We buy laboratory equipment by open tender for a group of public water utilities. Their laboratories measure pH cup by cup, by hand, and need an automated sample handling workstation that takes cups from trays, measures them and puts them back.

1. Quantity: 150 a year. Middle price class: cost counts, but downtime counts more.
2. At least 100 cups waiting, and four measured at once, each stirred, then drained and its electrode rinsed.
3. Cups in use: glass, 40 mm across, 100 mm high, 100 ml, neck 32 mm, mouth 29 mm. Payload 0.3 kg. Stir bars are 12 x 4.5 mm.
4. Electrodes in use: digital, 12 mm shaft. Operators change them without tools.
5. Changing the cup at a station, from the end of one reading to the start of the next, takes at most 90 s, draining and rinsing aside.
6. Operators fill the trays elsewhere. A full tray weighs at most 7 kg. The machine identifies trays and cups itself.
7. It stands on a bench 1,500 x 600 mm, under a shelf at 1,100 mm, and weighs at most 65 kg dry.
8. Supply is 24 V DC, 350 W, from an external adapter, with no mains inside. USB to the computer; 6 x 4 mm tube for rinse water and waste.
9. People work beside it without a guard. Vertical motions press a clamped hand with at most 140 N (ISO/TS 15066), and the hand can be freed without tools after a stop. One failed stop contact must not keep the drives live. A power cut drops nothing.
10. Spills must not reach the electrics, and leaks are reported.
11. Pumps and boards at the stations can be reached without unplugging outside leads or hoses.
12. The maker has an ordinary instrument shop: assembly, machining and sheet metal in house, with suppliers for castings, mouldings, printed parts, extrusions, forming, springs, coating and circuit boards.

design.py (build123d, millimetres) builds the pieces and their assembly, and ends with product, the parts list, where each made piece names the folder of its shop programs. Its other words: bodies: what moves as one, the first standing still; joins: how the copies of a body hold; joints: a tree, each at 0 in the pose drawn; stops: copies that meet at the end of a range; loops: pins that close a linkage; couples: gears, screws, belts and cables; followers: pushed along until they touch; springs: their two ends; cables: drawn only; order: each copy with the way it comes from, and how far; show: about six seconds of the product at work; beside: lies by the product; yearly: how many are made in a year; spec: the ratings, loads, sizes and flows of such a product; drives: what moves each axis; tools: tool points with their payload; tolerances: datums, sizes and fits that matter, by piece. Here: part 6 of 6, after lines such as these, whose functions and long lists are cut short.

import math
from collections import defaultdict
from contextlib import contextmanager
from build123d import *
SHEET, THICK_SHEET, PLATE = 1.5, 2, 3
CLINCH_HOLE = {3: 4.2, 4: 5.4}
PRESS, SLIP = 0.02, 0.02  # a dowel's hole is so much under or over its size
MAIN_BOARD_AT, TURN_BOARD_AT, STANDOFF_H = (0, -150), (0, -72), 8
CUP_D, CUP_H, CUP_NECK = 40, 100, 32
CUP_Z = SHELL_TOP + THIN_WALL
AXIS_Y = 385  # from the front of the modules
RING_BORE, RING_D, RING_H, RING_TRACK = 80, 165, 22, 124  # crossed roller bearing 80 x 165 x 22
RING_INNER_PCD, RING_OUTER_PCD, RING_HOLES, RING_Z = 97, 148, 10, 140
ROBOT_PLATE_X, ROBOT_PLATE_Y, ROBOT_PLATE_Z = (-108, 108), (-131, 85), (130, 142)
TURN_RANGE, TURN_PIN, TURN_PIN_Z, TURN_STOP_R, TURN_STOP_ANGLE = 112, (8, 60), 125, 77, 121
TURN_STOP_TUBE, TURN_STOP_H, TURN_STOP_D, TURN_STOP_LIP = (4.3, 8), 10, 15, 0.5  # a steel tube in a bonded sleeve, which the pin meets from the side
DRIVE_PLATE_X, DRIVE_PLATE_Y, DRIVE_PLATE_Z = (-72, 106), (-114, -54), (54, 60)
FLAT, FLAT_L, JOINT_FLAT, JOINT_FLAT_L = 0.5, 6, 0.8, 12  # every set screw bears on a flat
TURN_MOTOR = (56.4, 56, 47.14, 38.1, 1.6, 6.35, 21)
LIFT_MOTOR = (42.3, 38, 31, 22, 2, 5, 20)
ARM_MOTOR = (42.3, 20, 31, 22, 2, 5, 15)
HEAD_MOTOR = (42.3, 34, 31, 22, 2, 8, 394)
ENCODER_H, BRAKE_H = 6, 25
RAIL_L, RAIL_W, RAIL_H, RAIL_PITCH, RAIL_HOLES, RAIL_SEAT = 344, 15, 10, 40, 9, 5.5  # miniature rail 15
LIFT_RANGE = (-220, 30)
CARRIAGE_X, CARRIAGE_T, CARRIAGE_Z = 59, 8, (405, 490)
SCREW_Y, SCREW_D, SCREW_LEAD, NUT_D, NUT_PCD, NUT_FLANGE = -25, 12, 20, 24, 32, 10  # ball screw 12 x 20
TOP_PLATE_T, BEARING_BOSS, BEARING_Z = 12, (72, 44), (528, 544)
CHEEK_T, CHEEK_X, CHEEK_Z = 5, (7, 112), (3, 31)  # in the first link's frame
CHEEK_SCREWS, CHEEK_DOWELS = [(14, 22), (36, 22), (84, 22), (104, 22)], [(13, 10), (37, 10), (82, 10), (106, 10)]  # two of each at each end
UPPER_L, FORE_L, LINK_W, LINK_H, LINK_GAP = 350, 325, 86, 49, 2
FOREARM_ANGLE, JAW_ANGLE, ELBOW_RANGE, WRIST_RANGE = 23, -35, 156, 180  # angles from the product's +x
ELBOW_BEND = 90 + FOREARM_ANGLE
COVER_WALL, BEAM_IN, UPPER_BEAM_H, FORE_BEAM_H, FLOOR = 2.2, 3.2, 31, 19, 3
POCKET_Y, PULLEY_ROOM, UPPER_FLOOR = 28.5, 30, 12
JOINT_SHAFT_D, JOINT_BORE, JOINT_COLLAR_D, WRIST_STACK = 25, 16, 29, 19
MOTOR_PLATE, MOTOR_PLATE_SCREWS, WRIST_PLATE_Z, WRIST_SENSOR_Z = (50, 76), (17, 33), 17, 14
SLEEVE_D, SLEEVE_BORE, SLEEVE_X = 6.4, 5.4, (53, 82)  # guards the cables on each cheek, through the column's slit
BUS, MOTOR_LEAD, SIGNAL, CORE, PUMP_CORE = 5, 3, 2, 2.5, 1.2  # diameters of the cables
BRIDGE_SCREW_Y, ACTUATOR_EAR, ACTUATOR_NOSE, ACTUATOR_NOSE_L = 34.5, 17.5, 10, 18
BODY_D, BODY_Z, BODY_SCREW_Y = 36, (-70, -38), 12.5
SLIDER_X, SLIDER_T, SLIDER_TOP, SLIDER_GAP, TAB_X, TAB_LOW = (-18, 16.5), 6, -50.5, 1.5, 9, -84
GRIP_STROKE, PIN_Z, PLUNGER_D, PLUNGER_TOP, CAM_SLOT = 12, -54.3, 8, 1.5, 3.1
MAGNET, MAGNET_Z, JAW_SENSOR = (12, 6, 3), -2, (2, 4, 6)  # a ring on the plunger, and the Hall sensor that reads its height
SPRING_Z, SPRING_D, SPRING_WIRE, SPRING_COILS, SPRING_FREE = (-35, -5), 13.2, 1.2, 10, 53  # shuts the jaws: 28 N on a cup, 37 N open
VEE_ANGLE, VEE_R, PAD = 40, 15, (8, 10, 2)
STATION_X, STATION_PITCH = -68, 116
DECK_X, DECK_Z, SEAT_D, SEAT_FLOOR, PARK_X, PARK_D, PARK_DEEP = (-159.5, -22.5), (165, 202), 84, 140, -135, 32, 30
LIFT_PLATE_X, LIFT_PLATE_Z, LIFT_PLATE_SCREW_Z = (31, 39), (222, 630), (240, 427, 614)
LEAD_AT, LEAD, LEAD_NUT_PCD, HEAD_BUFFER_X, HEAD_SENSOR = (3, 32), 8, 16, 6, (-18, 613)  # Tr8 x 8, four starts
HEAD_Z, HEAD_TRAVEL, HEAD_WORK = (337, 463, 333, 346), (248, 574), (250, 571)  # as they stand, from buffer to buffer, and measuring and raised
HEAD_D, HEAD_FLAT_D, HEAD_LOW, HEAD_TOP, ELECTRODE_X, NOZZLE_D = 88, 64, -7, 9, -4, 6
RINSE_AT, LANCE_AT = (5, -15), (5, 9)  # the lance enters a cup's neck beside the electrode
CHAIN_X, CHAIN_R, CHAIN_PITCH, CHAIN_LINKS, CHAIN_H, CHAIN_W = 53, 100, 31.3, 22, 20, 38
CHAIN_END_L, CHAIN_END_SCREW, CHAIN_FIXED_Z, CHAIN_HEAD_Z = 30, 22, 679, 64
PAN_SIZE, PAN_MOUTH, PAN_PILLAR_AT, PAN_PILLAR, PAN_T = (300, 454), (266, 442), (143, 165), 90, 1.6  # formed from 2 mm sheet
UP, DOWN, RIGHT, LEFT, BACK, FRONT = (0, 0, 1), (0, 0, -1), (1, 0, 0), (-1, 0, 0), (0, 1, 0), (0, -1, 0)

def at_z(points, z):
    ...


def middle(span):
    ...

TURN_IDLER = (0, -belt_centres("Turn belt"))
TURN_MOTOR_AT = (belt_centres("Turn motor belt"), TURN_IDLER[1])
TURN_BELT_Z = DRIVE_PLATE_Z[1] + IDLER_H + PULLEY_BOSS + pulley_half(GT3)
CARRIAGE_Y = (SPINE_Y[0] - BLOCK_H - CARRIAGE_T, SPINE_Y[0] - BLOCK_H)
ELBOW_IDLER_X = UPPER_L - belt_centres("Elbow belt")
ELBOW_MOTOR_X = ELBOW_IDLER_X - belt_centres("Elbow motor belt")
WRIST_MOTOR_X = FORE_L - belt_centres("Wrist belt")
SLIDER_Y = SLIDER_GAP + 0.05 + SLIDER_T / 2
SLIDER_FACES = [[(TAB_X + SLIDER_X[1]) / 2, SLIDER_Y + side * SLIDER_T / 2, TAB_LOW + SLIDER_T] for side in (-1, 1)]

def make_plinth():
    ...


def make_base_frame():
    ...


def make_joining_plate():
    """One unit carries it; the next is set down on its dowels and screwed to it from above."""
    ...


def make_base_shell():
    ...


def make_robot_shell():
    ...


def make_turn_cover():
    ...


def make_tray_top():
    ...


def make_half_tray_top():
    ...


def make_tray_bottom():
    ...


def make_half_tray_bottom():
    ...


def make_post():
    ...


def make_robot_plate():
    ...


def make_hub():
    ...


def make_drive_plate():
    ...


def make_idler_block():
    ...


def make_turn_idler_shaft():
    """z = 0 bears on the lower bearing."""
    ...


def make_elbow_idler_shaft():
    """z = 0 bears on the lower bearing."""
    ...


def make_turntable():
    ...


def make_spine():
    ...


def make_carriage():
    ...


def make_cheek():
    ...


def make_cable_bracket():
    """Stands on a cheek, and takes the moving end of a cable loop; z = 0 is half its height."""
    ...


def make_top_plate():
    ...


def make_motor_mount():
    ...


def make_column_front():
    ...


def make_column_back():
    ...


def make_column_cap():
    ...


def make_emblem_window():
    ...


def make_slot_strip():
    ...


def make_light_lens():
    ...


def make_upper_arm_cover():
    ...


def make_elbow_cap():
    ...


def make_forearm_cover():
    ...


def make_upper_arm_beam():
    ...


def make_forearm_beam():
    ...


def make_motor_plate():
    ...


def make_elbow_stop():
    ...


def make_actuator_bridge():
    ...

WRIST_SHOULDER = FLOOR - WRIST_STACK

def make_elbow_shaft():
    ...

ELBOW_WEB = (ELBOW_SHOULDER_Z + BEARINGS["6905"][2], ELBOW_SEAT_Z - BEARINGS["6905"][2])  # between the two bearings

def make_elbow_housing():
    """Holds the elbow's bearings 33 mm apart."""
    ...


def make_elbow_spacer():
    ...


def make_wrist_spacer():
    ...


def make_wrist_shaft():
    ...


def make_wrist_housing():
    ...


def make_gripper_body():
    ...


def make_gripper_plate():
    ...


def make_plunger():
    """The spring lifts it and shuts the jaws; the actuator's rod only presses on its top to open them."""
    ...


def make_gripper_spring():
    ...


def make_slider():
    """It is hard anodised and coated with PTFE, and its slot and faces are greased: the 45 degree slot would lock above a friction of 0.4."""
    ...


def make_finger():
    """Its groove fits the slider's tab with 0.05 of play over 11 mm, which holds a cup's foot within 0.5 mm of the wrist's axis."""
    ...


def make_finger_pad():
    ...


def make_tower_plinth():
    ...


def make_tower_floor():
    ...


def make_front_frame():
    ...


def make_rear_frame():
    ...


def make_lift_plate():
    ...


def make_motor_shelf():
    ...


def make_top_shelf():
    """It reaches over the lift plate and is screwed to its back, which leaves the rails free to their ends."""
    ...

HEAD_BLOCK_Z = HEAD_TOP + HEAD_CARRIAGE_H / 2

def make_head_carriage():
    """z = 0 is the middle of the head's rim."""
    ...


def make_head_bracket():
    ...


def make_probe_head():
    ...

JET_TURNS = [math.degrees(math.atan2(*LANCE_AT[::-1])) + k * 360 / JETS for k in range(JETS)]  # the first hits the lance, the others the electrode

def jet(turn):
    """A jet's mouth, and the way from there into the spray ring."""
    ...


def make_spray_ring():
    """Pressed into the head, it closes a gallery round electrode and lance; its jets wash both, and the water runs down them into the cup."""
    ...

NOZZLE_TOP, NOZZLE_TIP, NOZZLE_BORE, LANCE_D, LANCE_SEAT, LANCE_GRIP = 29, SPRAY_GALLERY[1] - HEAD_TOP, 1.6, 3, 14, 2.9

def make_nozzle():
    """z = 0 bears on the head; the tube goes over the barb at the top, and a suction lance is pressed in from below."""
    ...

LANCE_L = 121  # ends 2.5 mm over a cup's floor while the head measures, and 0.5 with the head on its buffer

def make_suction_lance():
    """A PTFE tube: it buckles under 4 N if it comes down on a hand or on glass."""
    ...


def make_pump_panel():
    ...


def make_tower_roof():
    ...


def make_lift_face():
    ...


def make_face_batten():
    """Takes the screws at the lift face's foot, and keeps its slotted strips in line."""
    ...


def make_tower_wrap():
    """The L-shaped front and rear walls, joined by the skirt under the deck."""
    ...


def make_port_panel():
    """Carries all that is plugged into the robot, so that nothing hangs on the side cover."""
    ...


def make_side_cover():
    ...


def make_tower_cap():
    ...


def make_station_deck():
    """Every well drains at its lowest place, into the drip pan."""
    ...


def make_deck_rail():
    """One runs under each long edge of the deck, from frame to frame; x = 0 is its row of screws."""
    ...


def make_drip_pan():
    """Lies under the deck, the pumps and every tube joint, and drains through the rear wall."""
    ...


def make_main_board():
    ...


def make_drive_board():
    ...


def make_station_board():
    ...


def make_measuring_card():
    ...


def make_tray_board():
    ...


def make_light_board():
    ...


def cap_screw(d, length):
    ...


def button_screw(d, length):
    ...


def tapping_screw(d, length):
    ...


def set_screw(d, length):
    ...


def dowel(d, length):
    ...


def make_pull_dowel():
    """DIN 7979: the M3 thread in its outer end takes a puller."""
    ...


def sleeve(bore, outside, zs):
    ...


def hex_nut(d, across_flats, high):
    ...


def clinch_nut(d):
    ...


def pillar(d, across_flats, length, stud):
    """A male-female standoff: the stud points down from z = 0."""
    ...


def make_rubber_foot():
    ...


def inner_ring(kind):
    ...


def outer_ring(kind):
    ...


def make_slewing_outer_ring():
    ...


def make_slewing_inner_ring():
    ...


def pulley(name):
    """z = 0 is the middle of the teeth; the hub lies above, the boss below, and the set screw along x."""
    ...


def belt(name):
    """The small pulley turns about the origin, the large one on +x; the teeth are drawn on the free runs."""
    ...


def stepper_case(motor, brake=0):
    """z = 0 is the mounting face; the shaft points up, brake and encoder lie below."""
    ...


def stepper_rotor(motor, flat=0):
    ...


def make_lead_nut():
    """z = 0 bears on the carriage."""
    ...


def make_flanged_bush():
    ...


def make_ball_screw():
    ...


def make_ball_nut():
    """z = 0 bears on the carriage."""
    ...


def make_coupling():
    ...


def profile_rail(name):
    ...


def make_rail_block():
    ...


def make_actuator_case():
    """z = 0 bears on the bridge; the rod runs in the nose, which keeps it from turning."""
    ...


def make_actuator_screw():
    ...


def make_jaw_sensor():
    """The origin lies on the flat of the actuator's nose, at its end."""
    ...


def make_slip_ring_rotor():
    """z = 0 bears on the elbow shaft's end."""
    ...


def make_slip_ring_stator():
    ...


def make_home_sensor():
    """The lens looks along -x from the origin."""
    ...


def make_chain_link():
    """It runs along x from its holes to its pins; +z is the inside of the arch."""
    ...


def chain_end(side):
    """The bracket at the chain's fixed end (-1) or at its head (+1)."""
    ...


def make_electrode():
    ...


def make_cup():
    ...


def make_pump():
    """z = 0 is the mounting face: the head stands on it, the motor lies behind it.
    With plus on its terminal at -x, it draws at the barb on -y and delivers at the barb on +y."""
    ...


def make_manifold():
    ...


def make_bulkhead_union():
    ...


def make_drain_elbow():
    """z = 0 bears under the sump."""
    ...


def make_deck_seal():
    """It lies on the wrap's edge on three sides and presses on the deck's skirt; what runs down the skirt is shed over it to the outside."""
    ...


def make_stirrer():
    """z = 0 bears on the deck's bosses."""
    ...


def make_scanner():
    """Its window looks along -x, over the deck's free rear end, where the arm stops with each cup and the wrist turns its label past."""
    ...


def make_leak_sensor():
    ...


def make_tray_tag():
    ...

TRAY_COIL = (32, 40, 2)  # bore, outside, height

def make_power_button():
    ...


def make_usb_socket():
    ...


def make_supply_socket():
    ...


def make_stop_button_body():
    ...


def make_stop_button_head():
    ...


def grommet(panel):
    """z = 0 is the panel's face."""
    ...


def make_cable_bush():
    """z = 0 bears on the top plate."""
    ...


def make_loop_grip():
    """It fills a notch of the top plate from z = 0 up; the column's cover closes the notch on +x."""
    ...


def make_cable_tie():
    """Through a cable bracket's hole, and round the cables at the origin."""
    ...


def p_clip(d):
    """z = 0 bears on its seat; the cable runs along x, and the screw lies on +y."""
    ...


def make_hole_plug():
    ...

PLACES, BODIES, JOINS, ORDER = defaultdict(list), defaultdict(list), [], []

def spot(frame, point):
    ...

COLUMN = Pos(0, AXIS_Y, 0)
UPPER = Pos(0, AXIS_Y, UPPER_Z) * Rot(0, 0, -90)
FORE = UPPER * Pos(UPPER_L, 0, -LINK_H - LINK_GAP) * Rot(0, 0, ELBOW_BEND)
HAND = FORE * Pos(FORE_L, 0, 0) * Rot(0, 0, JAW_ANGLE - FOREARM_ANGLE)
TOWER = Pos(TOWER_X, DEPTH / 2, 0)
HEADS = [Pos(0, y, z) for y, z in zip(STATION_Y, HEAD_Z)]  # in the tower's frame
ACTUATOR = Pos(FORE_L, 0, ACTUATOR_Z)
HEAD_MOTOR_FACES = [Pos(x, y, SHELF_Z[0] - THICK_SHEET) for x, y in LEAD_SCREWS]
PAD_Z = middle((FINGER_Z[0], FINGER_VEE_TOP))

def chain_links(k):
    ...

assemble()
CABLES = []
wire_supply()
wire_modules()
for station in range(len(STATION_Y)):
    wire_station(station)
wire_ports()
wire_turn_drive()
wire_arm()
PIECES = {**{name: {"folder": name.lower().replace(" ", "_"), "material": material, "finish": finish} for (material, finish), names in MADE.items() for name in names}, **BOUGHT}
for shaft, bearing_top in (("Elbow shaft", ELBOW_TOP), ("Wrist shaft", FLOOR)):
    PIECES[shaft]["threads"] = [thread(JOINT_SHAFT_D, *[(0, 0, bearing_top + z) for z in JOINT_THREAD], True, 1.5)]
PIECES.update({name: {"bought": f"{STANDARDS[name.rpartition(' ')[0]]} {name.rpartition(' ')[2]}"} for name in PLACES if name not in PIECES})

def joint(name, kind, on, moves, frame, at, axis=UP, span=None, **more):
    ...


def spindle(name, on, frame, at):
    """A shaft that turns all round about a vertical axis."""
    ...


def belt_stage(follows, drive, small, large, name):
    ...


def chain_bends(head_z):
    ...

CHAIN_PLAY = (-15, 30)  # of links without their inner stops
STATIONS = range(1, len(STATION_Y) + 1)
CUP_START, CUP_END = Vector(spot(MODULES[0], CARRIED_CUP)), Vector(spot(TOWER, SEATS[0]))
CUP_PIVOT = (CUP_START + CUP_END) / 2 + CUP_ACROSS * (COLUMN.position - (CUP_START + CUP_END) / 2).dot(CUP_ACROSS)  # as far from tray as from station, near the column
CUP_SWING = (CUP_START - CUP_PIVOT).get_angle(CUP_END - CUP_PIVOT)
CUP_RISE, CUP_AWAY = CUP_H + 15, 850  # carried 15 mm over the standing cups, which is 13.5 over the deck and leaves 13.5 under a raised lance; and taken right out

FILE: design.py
JOINTS = [
    joint("turn", "hinge", "frame", "column", COLUMN, (0, 0, RING_Z + RING_H / 2), UP, (-TURN_RANGE, TURN_RANGE)),
    joint("lift", "slide", "column", "arm", COLUMN, (0, CARRIAGE_Y[1], middle(CARRIAGE_Z)), UP, LIFT_RANGE,
          after={"turn": -TURN_RANGE, "elbow": -ELBOW_BEND}),  # the whole stroke is free where the arm has swung clear of the trays
    joint("elbow", "hinge", "arm", "forearm", UPPER, (UPPER_L, 0, middle(ELBOW_WEB)), UP, (-ELBOW_RANGE - ELBOW_BEND, ELBOW_RANGE - ELBOW_BEND)),
    joint("wrist", "hinge", "forearm", "wrist", HAND, (0, 0, middle((WRIST_SHOULDER, FLOOR))), UP, (-WRIST_RANGE, WRIST_RANGE)),
    joint("grip", "slide", "forearm", "gripper rod", FORE * ACTUATOR, (0, 0, -ACTUATOR_NOSE_L / 2), DOWN, (0, GRIP_STROKE)),
    joint("plunger", "slide", "wrist", "plunger", HAND, (0, 0, BODY_Z[1]), DOWN, (0, GRIP_STROKE)),
    *[joint(f"jaw {k + 1}", "slide", "wrist", f"jaw {k + 1}", HAND, (0, side * SLIDER_Y, middle((BODY_Z[0], SLIDER_TOP))), (side, 0, 0), (0, GRIP_STROKE)) for k, side in enumerate((1, -1))],
    joint("cup", "turn-slide", "frame", "cup", Location(), CUP_PIVOT + Vector(0, 0, CUP_Z), UP, loose=True, range={"slide": [0, CUP_AWAY], "turn": [0, round(CUP_SWING, 3)]},
          after={"cup.slide": CUP_RISE}),
    spindle("turn idler", "frame", COLUMN, (*TURN_IDLER, TURN_BELT_Z)), spindle("turn rotor", "frame", COLUMN, (*TURN_MOTOR_AT, DRIVE_PLATE_Z[1])),
    spindle("lift screw", "column", COLUMN, (0, SCREW_Y, middle(BEARING_Z))),
    spindle("elbow idler", "arm", UPPER, (ELBOW_IDLER_X, 0, UPPER_FLOOR)), spindle("elbow rotor", "arm", UPPER, (ELBOW_MOTOR_X, 0, UPPER_BEAM_H)),
    spindle("wrist rotor", "forearm", FORE, (WRIST_MOTOR_X, 0, WRIST_PLATE_Z + PLATE)),
    *[joint(f"head {k}", "slide", "frame", f"head {k}", TOWER * head, (LIFT_PLATE_X[0] - RAIL_H / 2, 0, HEAD_BLOCK_Z), UP, [end - z for end in HEAD_TRAVEL])
      for k, head, z in zip(STATIONS, HEADS, HEAD_Z)],
    *[spindle(f"head screw {k}", "frame", TOWER, face.position) for k, face in zip(STATIONS, HEAD_MOTOR_FACES)],
    *[joint(f"link {k}/{n + 1}", "hinge", f"link {k}/{n}" if n else "frame", f"link {k}/{n + 1}", TOWER, link.position, FRONT, [round(end - bend, 2) for end in CHAIN_PLAY], limp=True)
      for k, z in zip(STATIONS, HEAD_Z) for n, (link, bend) in enumerate(zip(chain_links(k - 1), chain_bends(z)))],
]
COUPLES = [
    belt_stage("turn idler", "turn", "Turn idler pinion-1", "Turn pulley-1", "Turn belt"),
    belt_stage("turn rotor", "turn idler", "Turn motor pulley-1", "Turn idler wheel-1", "Turn motor belt"),
    belt_stage("elbow idler", "elbow", "Elbow idler pinion-1", "Joint pulley-2", "Elbow belt"),
    belt_stage("elbow rotor", "elbow idler", "Arm motor pulley-2", "Elbow idler wheel-1", "Elbow motor belt"),
    belt_stage("wrist rotor", "wrist", "Arm motor pulley-1", "Joint pulley-1", "Wrist belt"),
    {"follows": "lift screw", "drive": "lift", "ratio": -360 / SCREW_LEAD, "between": ["Ball screw-1", "Ball nut-1"], "unit": True},
    *[{"follows": f"head screw {k}", "drive": f"head {k}", "ratio": -360 / LEAD, "between": [f"Lead screw-{k}", f"Lead nut-{k}"], "unit": True} for k in STATIONS],
    *[{"follows": f"jaw {k}", "drive": "plunger", "ratio": 1, "between": [f"Slider-{k}", "Dowel 3x15-1"]} for k in (1, 2)],  # no gearing, but a pin in 45 degree slots
]
LOOPS = [{"between": [f"link {k}/{CHAIN_LINKS}", f"head {k}"], "at": spot(TOWER * head, (CHAIN_X - CHAIN_R, 0, CHAIN_HEAD_Z)), "axis": BACK} for k, head in zip(STATIONS, HEADS)]
LIFT_BUFFERS = [f"Rubber buffer-{len(PLACES['Rubber buffer']) - k}" for k in (1, 0)]
STOPS = [
    *[{"joint": "lift", "at": end, "between": ["Carriage-1", buffer]} for end, buffer in zip(LIFT_RANGE, LIFT_BUFFERS)],
    *[{"joint": f"head {k}", "at": end - z, "between": [f"Head carriage-{k}", f"Rubber buffer-{n * len(STATIONS) + k}"]}
      for k, z in zip(STATIONS, HEAD_Z) for n, end in enumerate(HEAD_TRAVEL)],
    *[{"joint": "grip", "at": end, "between": ["Gripper actuator screw-1", "Gripper actuator-1"]} for end in (0, GRIP_STROKE)],
    *[{"joint": "plunger", "at": end, "between": ["Dowel 3x15-1", "Slider-1"]} for end in (0, GRIP_STROKE)],  # the ends of the slot
]
# The drivers' shunts cap the current close to these motors' ratings: 1.77 A on the drive boards, 1.35 A on the station boards.
# The lift's has a larger shunt, for 1.5 A: 79 N and the arm's weight of 50 N press a clamped hand with 129 N.
# Heads: 0.22 N m on a lead of 8 gives 115 N. The screws don't lock: without power the motor's detent holds 17 N against a head's 5, and a finger lifts the head.
DRIVES = [
    {"joint": "turn", "by": ["Turn motor-1", "Turn motor rotor-1"], "rated": 5, "peak": 10, "speed": 60},
    {"joint": "lift", "by": ["Lift motor-1", "Lift motor rotor-1"], "rated": 66, "peak": 79, "speed": 80, "brake": True},
    {"joint": "elbow", "by": ["Arm motor-2", "Arm motor rotor-2"], "rated": 1.4, "peak": 2, "speed": 90},
    {"joint": "wrist", "by": ["Arm motor-1", "Arm motor rotor-1"], "rated": 0.3, "peak": 0.6, "speed": 180},
    {"joint": "grip", "by": ["Gripper actuator-1", "Gripper actuator screw-1"], "rated": 45, "peak": 50, "speed": 15},  # it opens the jaws; drawn back, it leaves the spring to hold a cup with 10 N a jaw
    *[{"joint": f"head {k}", "by": [f"Head motor-{k}", f"Lead screw-{k}"], "rated": 50, "peak": 115, "speed": 40} for k in STATIONS],
]


# ======================================================================== The working cycle

def reach(x, y, jaws):
    """The axes that put the gripper over a point, with its jaws opening at that angle from +x."""
    y -= AXIS_Y
    bend = math.acos((x * x + y * y - UPPER_L ** 2 - FORE_L ** 2) / (2 * UPPER_L * FORE_L))
    upper = math.degrees(math.atan2(y, x) - math.atan2(FORE_L * math.sin(bend), UPPER_L + FORE_L * math.cos(bend)))
    return {"turn": round(upper + 90, 2), "elbow": round(math.degrees(bend) - ELBOW_BEND, 2), "wrist": round(jaws - upper - math.degrees(bend) - JAW_ANGLE + FOREARM_ANGLE, 2)}


def head_at(k, z):
    """A head at that height, and its chain's links as they then lie; four links in the arch and the last one close the loop."""
    bends = zip(chain_bends(z), chain_bends(HEAD_Z[k - 1]))
    return {f"head {k}": z - HEAD_Z[k - 1], **{f"link {k}/{n + 1}": round(now - drawn, 3) for n, (now, drawn) in enumerate(bends) if n not in (6, 7, 8, 9, CHAIN_LINKS - 1)}}


def head_run(k, start, end, seconds):
    """A head's move, in steps of one link."""
    count = math.ceil(abs(end - start) / (2 * CHAIN_PITCH))
    return [{"move": head_at(k, start + (end - start) * (n + 1) / count), "seconds": round(seconds / count, 2), "steady": True} for n in range(count)]


def carry(part):
    """The axes and the cup when it has gone that part of its way from the tray to the station."""
    swing = CUP_SWING * part
    return {**reach(*tuple((CUP_START - CUP_PIVOT).rotate(Axis.Z, swing) + CUP_PIVOT)[:2], -45 + 135 * part), "cup.turn": round(swing, 3)}


def lifted(rise):
    return {"lift": CUP_LIFT + rise, "cup.slide": rise}


CUP_LIFT = CUP_Z + CUP_H - 10 - (FORE.position.Z + PAD_Z)  # the pads are at the neck of a cup in its tray
CUP_GRIP = round((CUP_NECK / 2 - VEE_R + PAD[2]) / math.cos(math.radians(VEE_ANGLE)), 2)
SHOW = [
    {"light": True, "seconds": 0.2},
    *head_run(1, HEAD_Z[0], HEAD_WORK[1], 0.8),
    {"move": {**carry(0), "grip": GRIP_STROKE}, "seconds": 1.2},
    {"move": lifted(0), "seconds": 0.6},
    {"move": {"grip": CUP_GRIP}, "seconds": 0.2},  # the jaws stop on the cup's neck; the rod then goes on 2 mm
    {"move": lifted(CUP_RISE), "seconds": 0.6},
    *[{"move": {**carry(n / 6), **lifted(CUP_RISE)}, "seconds": 0.25, "steady": True} for n in range(1, 7)],
    {"move": lifted(SEAT_FLOOR - CUP_Z), "seconds": 0.4},
    {"move": {"grip": GRIP_STROKE}, "seconds": 0.2},
    {"move": {"lift": 0}, "seconds": 0.4},
    {"move": {"turn": 0, "elbow": 0, "wrist": 0, "grip": 0}, "seconds": 0.6},
    *head_run(1, HEAD_WORK[1], HEAD_WORK[0], 1.6),
]
# Rinse and drain go on through the tubes, pumps and manifolds to the two ports; those tubes are listed with the cables
FIRST_HEAD = TOWER * HEADS[0] * Pos(STATION_X, 0, 0)
JET_AT, JET_WAY = jet(JET_TURNS[2])
FLOWS = [{"of": "water", "bar": 1, "bore": 0.6, "in": spot(FIRST_HEAD, (*RINSE_AT, HEAD_TOP + NOZZLE_TOP - 2)), "out": spot(FIRST_HEAD, JET_AT + JET_WAY)},
         {"of": "water", "bar": 1, "bore": 1.5, "in": spot(FIRST_HEAD, (*LANCE_AT, HEAD_TOP + NOZZLE_TIP + LANCE_SEAT - LANCE_L + 2)), "out": spot(FIRST_HEAD, (*LANCE_AT, HEAD_TOP + NOZZLE_TOP - 2))}]


def copies(name, piece):
    return [where * piece for where in PLACES[name]]


if __name__ == "__main__":
    assembly = Compound(children=[
        *copies("Base frame", make_base_frame()),  # Base frame
        *copies("Plinth", make_plinth()),  # Plinth
        *copies("Rubber foot", make_rubber_foot()),  # Rubber foot
        *copies("Base shell", make_base_shell()),  # Base shell
        *copies("Tray board", make_tray_board()),  # Tray board
        *copies("Tray coil", sleeve(*TRAY_COIL[:2], (0, TRAY_COIL[2]))),  # Tray coil
        *copies("Clinch standoff", sleeve(3, CLINCH_HOLE[3], (0, STANDOFF_H))),  # Clinch standoff
        *copies("Post", make_post()),  # Post
        *copies("Main board", make_main_board()),  # Main board
        *copies("Drive board", make_drive_board()),  # Drive board
        *copies("Robot plate", make_robot_plate()),  # Robot plate
        *copies("Slewing outer ring", make_slewing_outer_ring()),  # Slewing outer ring
        *copies("Slewing inner ring", make_slewing_inner_ring()),  # Slewing inner ring
        *copies("Hub", make_hub()),  # Hub
        *copies("Turn stop tube", sleeve(*TURN_STOP_TUBE, (0, TURN_STOP_H))),  # Turn stop tube
        *copies("Turn stop sleeve", sleeve(TURN_STOP_TUBE[1] + 2 * SLIP, TURN_STOP_D, (TURN_STOP_LIP, TURN_STOP_H - TURN_STOP_LIP))),  # Turn stop sleeve
        *copies("Rubber buffer", make_rubber_foot()),  # Rubber buffer
        *copies("Home sensor", make_home_sensor()),  # Home sensor
        *copies("Turn pulley", pulley("Turn pulley")),  # Turn pulley
        *copies("Hanger", pillar(5, 8, ROBOT_PLATE_Z[0] - DRIVE_PLATE_Z[1], 10)),  # Hanger
        *copies("Drive plate", make_drive_plate()),  # Drive plate
        *copies("Idler block", make_idler_block()),  # Idler block
        *copies("Bearing 698 outer ring", outer_ring("698")),  # Bearing 698 outer ring
        *copies("Bearing 698 inner ring", inner_ring("698")),  # Bearing 698 inner ring
        *copies("Turn idler shaft", make_turn_idler_shaft()),  # Turn idler shaft
        *copies("Turn idler pinion", pulley("Turn idler pinion")),  # Turn idler pinion
        *copies("Turn idler wheel", pulley("Turn idler wheel")),  # Turn idler wheel
        *copies("Turn motor", stepper_case(TURN_MOTOR)),  # Turn motor
        *copies("Turn motor rotor", stepper_rotor(TURN_MOTOR, FLAT)),  # Turn motor rotor
        *copies("Turn motor pulley", pulley("Turn motor pulley")),  # Turn motor pulley
        *copies("Turn motor belt", belt("Turn motor belt")),  # Turn motor belt
        *copies("Turn belt", belt("Turn belt")),  # Turn belt
        *copies("Turn cover", make_turn_cover()),  # Turn cover
        *copies("Robot shell", make_robot_shell()),  # Robot shell
        *copies("Power button", make_power_button()),  # Power button
        *copies("Brake button", make_power_button()),  # Brake button
        *copies("Tower floor", make_tower_floor()),  # Tower floor
        *copies("Pan pillar", pillar(4, 7, PAN_PILLAR, 6)),  # Pan pillar
        *copies("Drip pan", make_drip_pan()),  # Drip pan
        *copies("Drain elbow", make_drain_elbow()),  # Drain elbow
        *copies("Leak sensor", make_leak_sensor()),  # Leak sensor
        *copies("Front frame", make_front_frame()),  # Front frame
        *copies("Wall grommet", grommet(SHEET)),  # Wall grommet
        *copies("Lift plate", make_lift_plate()),  # Lift plate
        *copies("Rail", profile_rail("Rail")),  # Rail
        *copies("Rail block", make_rail_block()),  # Rail block
        *copies("Head rail", profile_rail("Head rail")),  # Head rail
        *copies("Head rail block", make_rail_block()),  # Head rail block
        *copies("Motor shelf", make_motor_shelf()),  # Motor shelf
        *copies("Head motor", stepper_case(HEAD_MOTOR)),  # Head motor
        *copies("Lead screw", stepper_rotor(HEAD_MOTOR)),  # Lead screw
        *copies("Lead nut", make_lead_nut()),  # Lead nut
        *copies("Head carriage", make_head_carriage()),  # Head carriage
        *copies("Top shelf", make_top_shelf()),  # Top shelf
        *copies("Flanged bush", make_flanged_bush()),  # Flanged bush
        *copies("Pump panel", make_pump_panel()),  # Pump panel
        *copies("Station board", make_station_board()),  # Station board
        *copies("Measuring card", make_measuring_card()),  # Measuring card
        *copies("Panel grommet", grommet(THICK_SHEET)),  # Panel grommet
        *copies("Pump", make_pump()),  # Pump
        *copies("Manifold", make_manifold()),  # Manifold
        *copies("Rear frame", make_rear_frame()),  # Rear frame
        *copies("Tower plinth", make_tower_plinth()),  # Tower plinth
        *copies("Tower roof", make_tower_roof()),  # Tower roof
        *copies("Chain anchor", chain_end(-1)),  # Chain anchor
        *copies("Lift face", make_lift_face()),  # Lift face
        *copies("Face batten", make_face_batten()),  # Face batten
        *copies("Tower wrap", make_tower_wrap()),  # Tower wrap
        *copies("Hole plug", make_hole_plug()),  # Hole plug
        *copies("Station deck", make_station_deck()),  # Station deck
        *copies("Deck rail", make_deck_rail()),  # Deck rail
        *copies("Deck seal", make_deck_seal()),  # Deck seal
        *copies("Deck screw", button_screw(4, 8)),  # Deck screw
        *copies("Stirrer", make_stirrer()),  # Stirrer
        *copies("Scanner", make_scanner()),  # Scanner
        *copies("Side cover", make_side_cover()),  # Side cover
        *copies("Port panel", make_port_panel()),  # Port panel
        *copies("Supply socket", make_supply_socket()),  # Supply socket
        *copies("Stop button body", make_stop_button_body()),  # Stop button body
        *copies("Stop button head", make_stop_button_head()),  # Stop button head
        *copies("USB socket", make_usb_socket()),  # USB socket
        *copies("Bulkhead union", make_bulkhead_union()),  # Bulkhead union
        *copies("Tower cap", make_tower_cap()),  # Tower cap
        *copies("Probe head", make_probe_head()),  # Probe head
        *copies("Spray ring", make_spray_ring()),  # Spray ring
        *copies("Nozzle", make_nozzle()),  # Nozzle
        *copies("Suction lance", make_suction_lance()),  # Suction lance
        *copies("Head bracket", make_head_bracket()),  # Head bracket
        *copies("Chain end", chain_end(1)),  # Chain end
        *copies("Electrode", make_electrode()),  # Electrode
        *copies("Chain link", make_chain_link()),  # Chain link
        *copies("Joining plate", make_joining_plate()),  # Joining plate
        *copies("Turntable", make_turntable()),  # Turntable
        *copies("Spine", make_spine()),  # Spine
        *copies("Carriage", make_carriage()),  # Carriage
        *copies("Ball screw", make_ball_screw()),  # Ball screw
        *copies("Ball nut", make_ball_nut()),  # Ball nut
        *copies("Cheek", make_cheek()),  # Cheek
        *copies("Cable bracket", make_cable_bracket()),  # Cable bracket
        *copies("Cable tie", make_cable_tie()),  # Cable tie
        *copies("Top plate", make_top_plate()),  # Top plate
        *copies("Loop grip", make_loop_grip()),  # Loop grip
        *copies("Cable bush 5", make_cable_bush()),  # Cable bush 5
        *copies("Bearing 7000 outer ring", outer_ring("7000")),  # Bearing 7000 outer ring
        *copies("Bearing 7000 inner ring", inner_ring("7000")),  # Bearing 7000 inner ring
        *copies("Coupling", make_coupling()),  # Coupling
        *copies("Motor mount", make_motor_mount()),  # Motor mount
        *copies("Lift motor", stepper_case(LIFT_MOTOR, brake=BRAKE_H)),  # Lift motor
        *copies("Lift motor rotor", stepper_rotor(LIFT_MOTOR, FLAT)),  # Lift motor rotor
        *copies("Board pillar", pillar(3, 5.5, STANDOFF_H, 6)),  # Board pillar
        *copies("Slot strip", make_slot_strip()),  # Slot strip
        *copies("Light lens", make_light_lens()),  # Light lens
        *copies("Light board", make_light_board()),  # Light board
        *copies("Column front", make_column_front()),  # Column front
        *copies("Emblem window", make_emblem_window()),  # Emblem window
        *copies("Column back", make_column_back()),  # Column back
        *copies("Column cap", make_column_cap()),  # Column cap
        *copies("Upper arm beam", make_upper_arm_beam()),  # Upper arm beam
        *copies("Elbow housing", make_elbow_housing()),  # Elbow housing
        *copies("Bearing 6905 outer ring", outer_ring("6905")),  # Bearing 6905 outer ring
        *copies("Bearing 6905 inner ring", inner_ring("6905")),  # Bearing 6905 inner ring
        *copies("Elbow spacer", make_elbow_spacer()),  # Elbow spacer
        *copies("Bearing 6805 outer ring", outer_ring("6805")),  # Bearing 6805 outer ring
        *copies("Bearing 6805 inner ring", inner_ring("6805")),  # Bearing 6805 inner ring
        *copies("Forearm beam", make_forearm_beam()),  # Forearm beam
        *copies("Wrist housing", make_wrist_housing()),  # Wrist housing
        *copies("Wrist spacer", make_wrist_spacer()),  # Wrist spacer
        *copies("Gripper body", make_gripper_body()),  # Gripper body
        *copies("Gripper spring", make_gripper_spring()),  # Gripper spring
        *copies("Plunger", make_plunger()),  # Plunger
        *copies("Plunger magnet", sleeve(MAGNET[1], MAGNET[0], (0, MAGNET[2]))),  # Plunger magnet
        *copies("Slider", make_slider()),  # Slider
        *copies("Wrist shaft", make_wrist_shaft()),  # Wrist shaft
        *copies("Gripper plate", make_gripper_plate()),  # Gripper plate
        *copies("Finger", make_finger()),  # Finger
        *copies("Finger pad", make_finger_pad()),  # Finger pad
        *copies("Joint pulley", pulley("Joint pulley")),  # Joint pulley
        *copies("Motor plate", make_motor_plate()),  # Motor plate
        *copies("Arm motor", stepper_case(ARM_MOTOR)),  # Arm motor
        *copies("Arm motor rotor", stepper_rotor(ARM_MOTOR, FLAT)),  # Arm motor rotor
        *copies("Arm motor pulley", pulley("Arm motor pulley")),  # Arm motor pulley
        *copies("Wrist belt", belt("Wrist belt")),  # Wrist belt
        *copies("Actuator bridge", make_actuator_bridge()),  # Actuator bridge
        *copies("Gripper actuator", make_actuator_case()),  # Gripper actuator
        *copies("Gripper actuator screw", make_actuator_screw()),  # Gripper actuator screw
        *copies("Jaw sensor", make_jaw_sensor()),  # Jaw sensor
        *copies("Elbow shaft", make_elbow_shaft()),  # Elbow shaft
        *copies("Elbow cap", make_elbow_cap()),  # Elbow cap
        *copies("Brass insert", sleeve(3, 4, (-5, 0))),  # Brass insert
        *copies("Forearm cover", make_forearm_cover()),  # Forearm cover
        *copies("Elbow idler shaft", make_elbow_idler_shaft()),  # Elbow idler shaft
        *copies("Elbow idler pinion", pulley("Elbow idler pinion")),  # Elbow idler pinion
        *copies("Elbow belt", belt("Elbow belt")),  # Elbow belt
        *copies("Elbow idler wheel", pulley("Elbow idler wheel")),  # Elbow idler wheel
        *copies("Elbow motor belt", belt("Elbow motor belt")),  # Elbow motor belt
        *copies("Elbow stop", make_elbow_stop()),  # Elbow stop
        *copies("Slip ring stator", make_slip_ring_stator()),  # Slip ring stator
        *copies("Slip ring rotor", make_slip_ring_rotor()),  # Slip ring rotor
        *copies("Cable sleeve", sleeve(SLEEVE_BORE, SLEEVE_D, SLEEVE_X)),  # Cable sleeve
        *copies("Cable clip 6.4", p_clip(SLEEVE_D)),  # Cable clip 6.4
        *copies("Cable clip 5", p_clip(BUS)),  # Cable clip 5
        *copies("Cable clip 2", p_clip(SIGNAL)),  # Cable clip 2
        *copies("Upper arm cover", make_upper_arm_cover()),  # Upper arm cover
        *copies("Tray bottom", make_tray_bottom()),  # Tray bottom
        *copies("Tray tag", make_tray_tag()),  # Tray tag
        *copies("Tray top", make_tray_top()),  # Tray top
        *copies("Cup", make_cup()),  # Cup
        *copies("Half tray bottom", make_half_tray_bottom()),  # Half tray bottom
        *copies("Half tray top", make_half_tray_top()),  # Half tray top
        *copies("Button screw M3x5", button_screw(3, 5)),  # Button screw M3x5
        *copies("Button screw M3x6", button_screw(3, 6)),  # Button screw M3x6
        *copies("Button screw M3x8", button_screw(3, 8)),  # Button screw M3x8
        *copies("Button screw M4x6", button_screw(4, 6)),  # Button screw M4x6
        *copies("Button screw M4x8", button_screw(4, 8)),  # Button screw M4x8
        *copies("Button screw M4x10", button_screw(4, 10)),  # Button screw M4x10
        *copies("Button screw M4x12", button_screw(4, 12)),  # Button screw M4x12
        *copies("Button screw M5x10", button_screw(5, 10)),  # Button screw M5x10
        *copies("Cap screw M3x5", cap_screw(3, 5)),  # Cap screw M3x5
        *copies("Cap screw M3x6", cap_screw(3, 6)),  # Cap screw M3x6
        *copies("Cap screw M3x8", cap_screw(3, 8)),  # Cap screw M3x8
        *copies("Cap screw M3x10", cap_screw(3, 10)),  # Cap screw M3x10
        *copies("Cap screw M3x12", cap_screw(3, 12)),  # Cap screw M3x12
        *copies("Cap screw M3x14", cap_screw(3, 14)),  # Cap screw M3x14
        *copies("Cap screw M3x40", cap_screw(3, 40)),  # Cap screw M3x40
        *copies("Cap screw M4x8", cap_screw(4, 8)),  # Cap screw M4x8
        *copies("Cap screw M4x10", cap_screw(4, 10)),  # Cap screw M4x10
        *copies("Cap screw M4x12", cap_screw(4, 12)),  # Cap screw M4x12
        *copies("Cap screw M4x14", cap_screw(4, 14)),  # Cap screw M4x14
        *copies("Cap screw M4x18", cap_screw(4, 18)),  # Cap screw M4x18
        *copies("Cap screw M4x25", cap_screw(4, 25)),  # Cap screw M4x25
        *copies("Cap screw M5x14", cap_screw(5, 14)),  # Cap screw M5x14
        *copies("Cap screw M5x20", cap_screw(5, 20)),  # Cap screw M5x20
        *copies("Cap screw M5x25", cap_screw(5, 25)),  # Cap screw M5x25
        *copies("Clinch nut M3", clinch_nut(3)),  # Clinch nut M3
        *copies("Clinch nut M4", clinch_nut(4)),  # Clinch nut M4
        *copies("Stop pin 3x10", dowel(3, 10)),  # Stop pin 3x10
        *copies("Dowel 3x8", dowel(3, 8)),  # Dowel 3x8
        *copies("Dowel 3x15", dowel(3, 15)),  # Dowel 3x15
        *copies("Dowel 5x12", dowel(5, 12)),  # Dowel 5x12
        *copies("Dowel 5x16", dowel(5, 16)),  # Dowel 5x16
        *copies("Pull dowel 5x12", make_pull_dowel()),  # Pull dowel 5x12
        *copies("Stop pin 8x60", dowel(8, 60)),  # Stop pin 8x60
        *copies("Union nut", hex_nut(8, 12, 4)),  # Union nut
        *copies("Thin nut M10x1", hex_nut(10, 16, 5)),  # Thin nut M10x1
        *copies("Panel nut", hex_nut(16, 18, 3)),  # Panel nut
        *copies("Lock nut", hex_nut(JOINT_SHAFT_D, 30, 3.5)),  # Lock nut
        *copies("Set screw M3x4", set_screw(3, 4)),  # Set screw M3x4
        *copies("Set screw M3x8", set_screw(3, 8)),  # Set screw M3x8
        *copies("Set screw M4x5", set_screw(4, 5)),  # Set screw M4x5
        *copies("Set screw M4x6", set_screw(4, 6)),  # Set screw M4x6
        *copies("Tapping screw 2.9x9.5", tapping_screw(2.9, 9.5)),  # Tapping screw 2.9x9.5
        *copies("Tapping screw 3.5x13", tapping_screw(3.5, 13)),  # Tapping screw 3.5x13
    ])

product = {
    "name": "Cup-handling analysis robot",
    "yearly": 150,
    "pieces": PIECES,
    "bodies": {"frame": BODIES["frame"], **BODIES},
    "joins": JOINS,
    "joints": JOINTS,
    "couples": COUPLES,
    "loops": LOOPS,
    "stops": STOPS,
    "followers": [{"joint": "plunger", "between": ["Plunger-1", "Gripper actuator screw-1"], "toward": -1}],
    "beside": ["Stop button body-1", "Stop button head-1"],
    "springs": [{"copy": "Gripper spring-1", "from": ["wrist", spot(HAND, (0, 0, SPRING_Z[0]))], "to": ["plunger", spot(HAND, (0, 0, SPRING_Z[1]))]}],
    "drives": DRIVES,
    "tools": [{"on": "Gripper body-1", "at": spot(HAND, (0, 0, PAD_Z)), "payload_kg": 0.3}],
    # Supply: 24 V, 15 A, from a desktop mains adapter, which is left out; the cables end at the supply socket, and no mains enters the robot.
    # 24 V logic, 1 A: through a 2 A fuse and the main board's power switch; each board makes its own 5 V (0.5 A) for encoders, sensors and scanner, and 3.3 V.
    # One pole of the power button turns that switch on, and the controller holds it; pressed again for two seconds, it has the controller park the axes and switch all off.
    # 24 V motors, 6 A at most: through a 7 A fuse and two relays in series (8 and 16 A), each of whose coils hangs on its own contact of the stop button.
    # The first relay holds itself once the button's other pole has closed, so that the rail stays off after a stop or a power cut; the second closes when 47 ohm have charged the rail.
    # That resistor bridges the second relay only, through a third whose coil hangs on the second stop contact: either contact alone leaves the rail dead.
    # The arm's bus and the tower's (3 A each at most) have a 4 A fuse each, which their boards, their 0.5 mm2 cores and the slip ring bear.
    # The bus cables carry both 24 V rails, ground and CAN: main board to turn, lift and (through the elbow's slip ring) forearm boards, and main board to stations 1 to 4.
    # Of the slip ring's ways, three carry the motor rail (6 A), two the logic rail, five ground and two CAN.
    # The arm's cables are torsion-rated continuous-flex types: the column's turn twists the bus over the 530 mm in which it lies loose, and the lift's loops roll on R38.
    # All encoders are incremental, and each axis is homed at power-up: the heads upward, then the lift upward, where the gripper clears cups and deck and the forearm the lances,
    # then the turn away from the tower, then elbow and wrist. An axis that meets its stop first lags, and seeks the other way. A cup in the gripper is taken out before.
    # Turn board: motor a (2 A, run at 1.77 A at most), encoder a and home a serve the column's turn.
    # Lift board: motor a (1.7 A, capped at 1.5 A by a larger shunt, for which this board is marked), encoder a, home a and brake (0.2 A, falls in without the motor rail) serve the lift;
    # motor b (1 A), encoder b and home b the elbow; light feeds the strip. The button at release feeds the brake from the 24 V logic, through a diode that keeps the motor rail dead.
    # Forearm board: motor a (1 A), encoder a and home a serve the wrist; motor b (0.4 A) the gripper, and home b its jaw sensor, which tells open, shut on a cup, and shut on nothing.
    # Station boards: motor (1.3 A), encoder (a head that lags stops and backs off), home, rinse and drain pump (0.2 A each), stirrer (0.15 A), and the measuring card,
    # which feeds and reads the digital electrode across an isolation barrier.
    # Tray boards: 24 V logic and CAN, from board to board; each drives the coil under its tray's tag.
    "cables": CABLES,
    # The slider's thickness runs in the gripper body and sets the finger's play. The cheek's dowels carry the arm, so their holes are reamed through the jig's hardened bushes.
    "tolerances": {"Slider": {"general": "ISO 2768-mK", "datums": [SLIDER_FACES[0]], "features": [{"at": SLIDER_FACES[1], "place": 0.02}]},
                   "Cheek": {"general": "ISO 2768-mK", "datums": [[middle(CHEEK_X), middle(CHEEK_Z), 0], *at_z(CHEEK_DOWELS[::3], CHEEK_T / 2)],
                             "features": [{"at": at, "size": "H7", "position": 0.05} for at in at_z(CHEEK_DOWELS, CHEEK_T / 2)]}},
    "order": ORDER,
    "show": SHOW,
    "spec": {"grams": 55000, "volts": 24, "watts": 350, "flows": FLOWS},
}
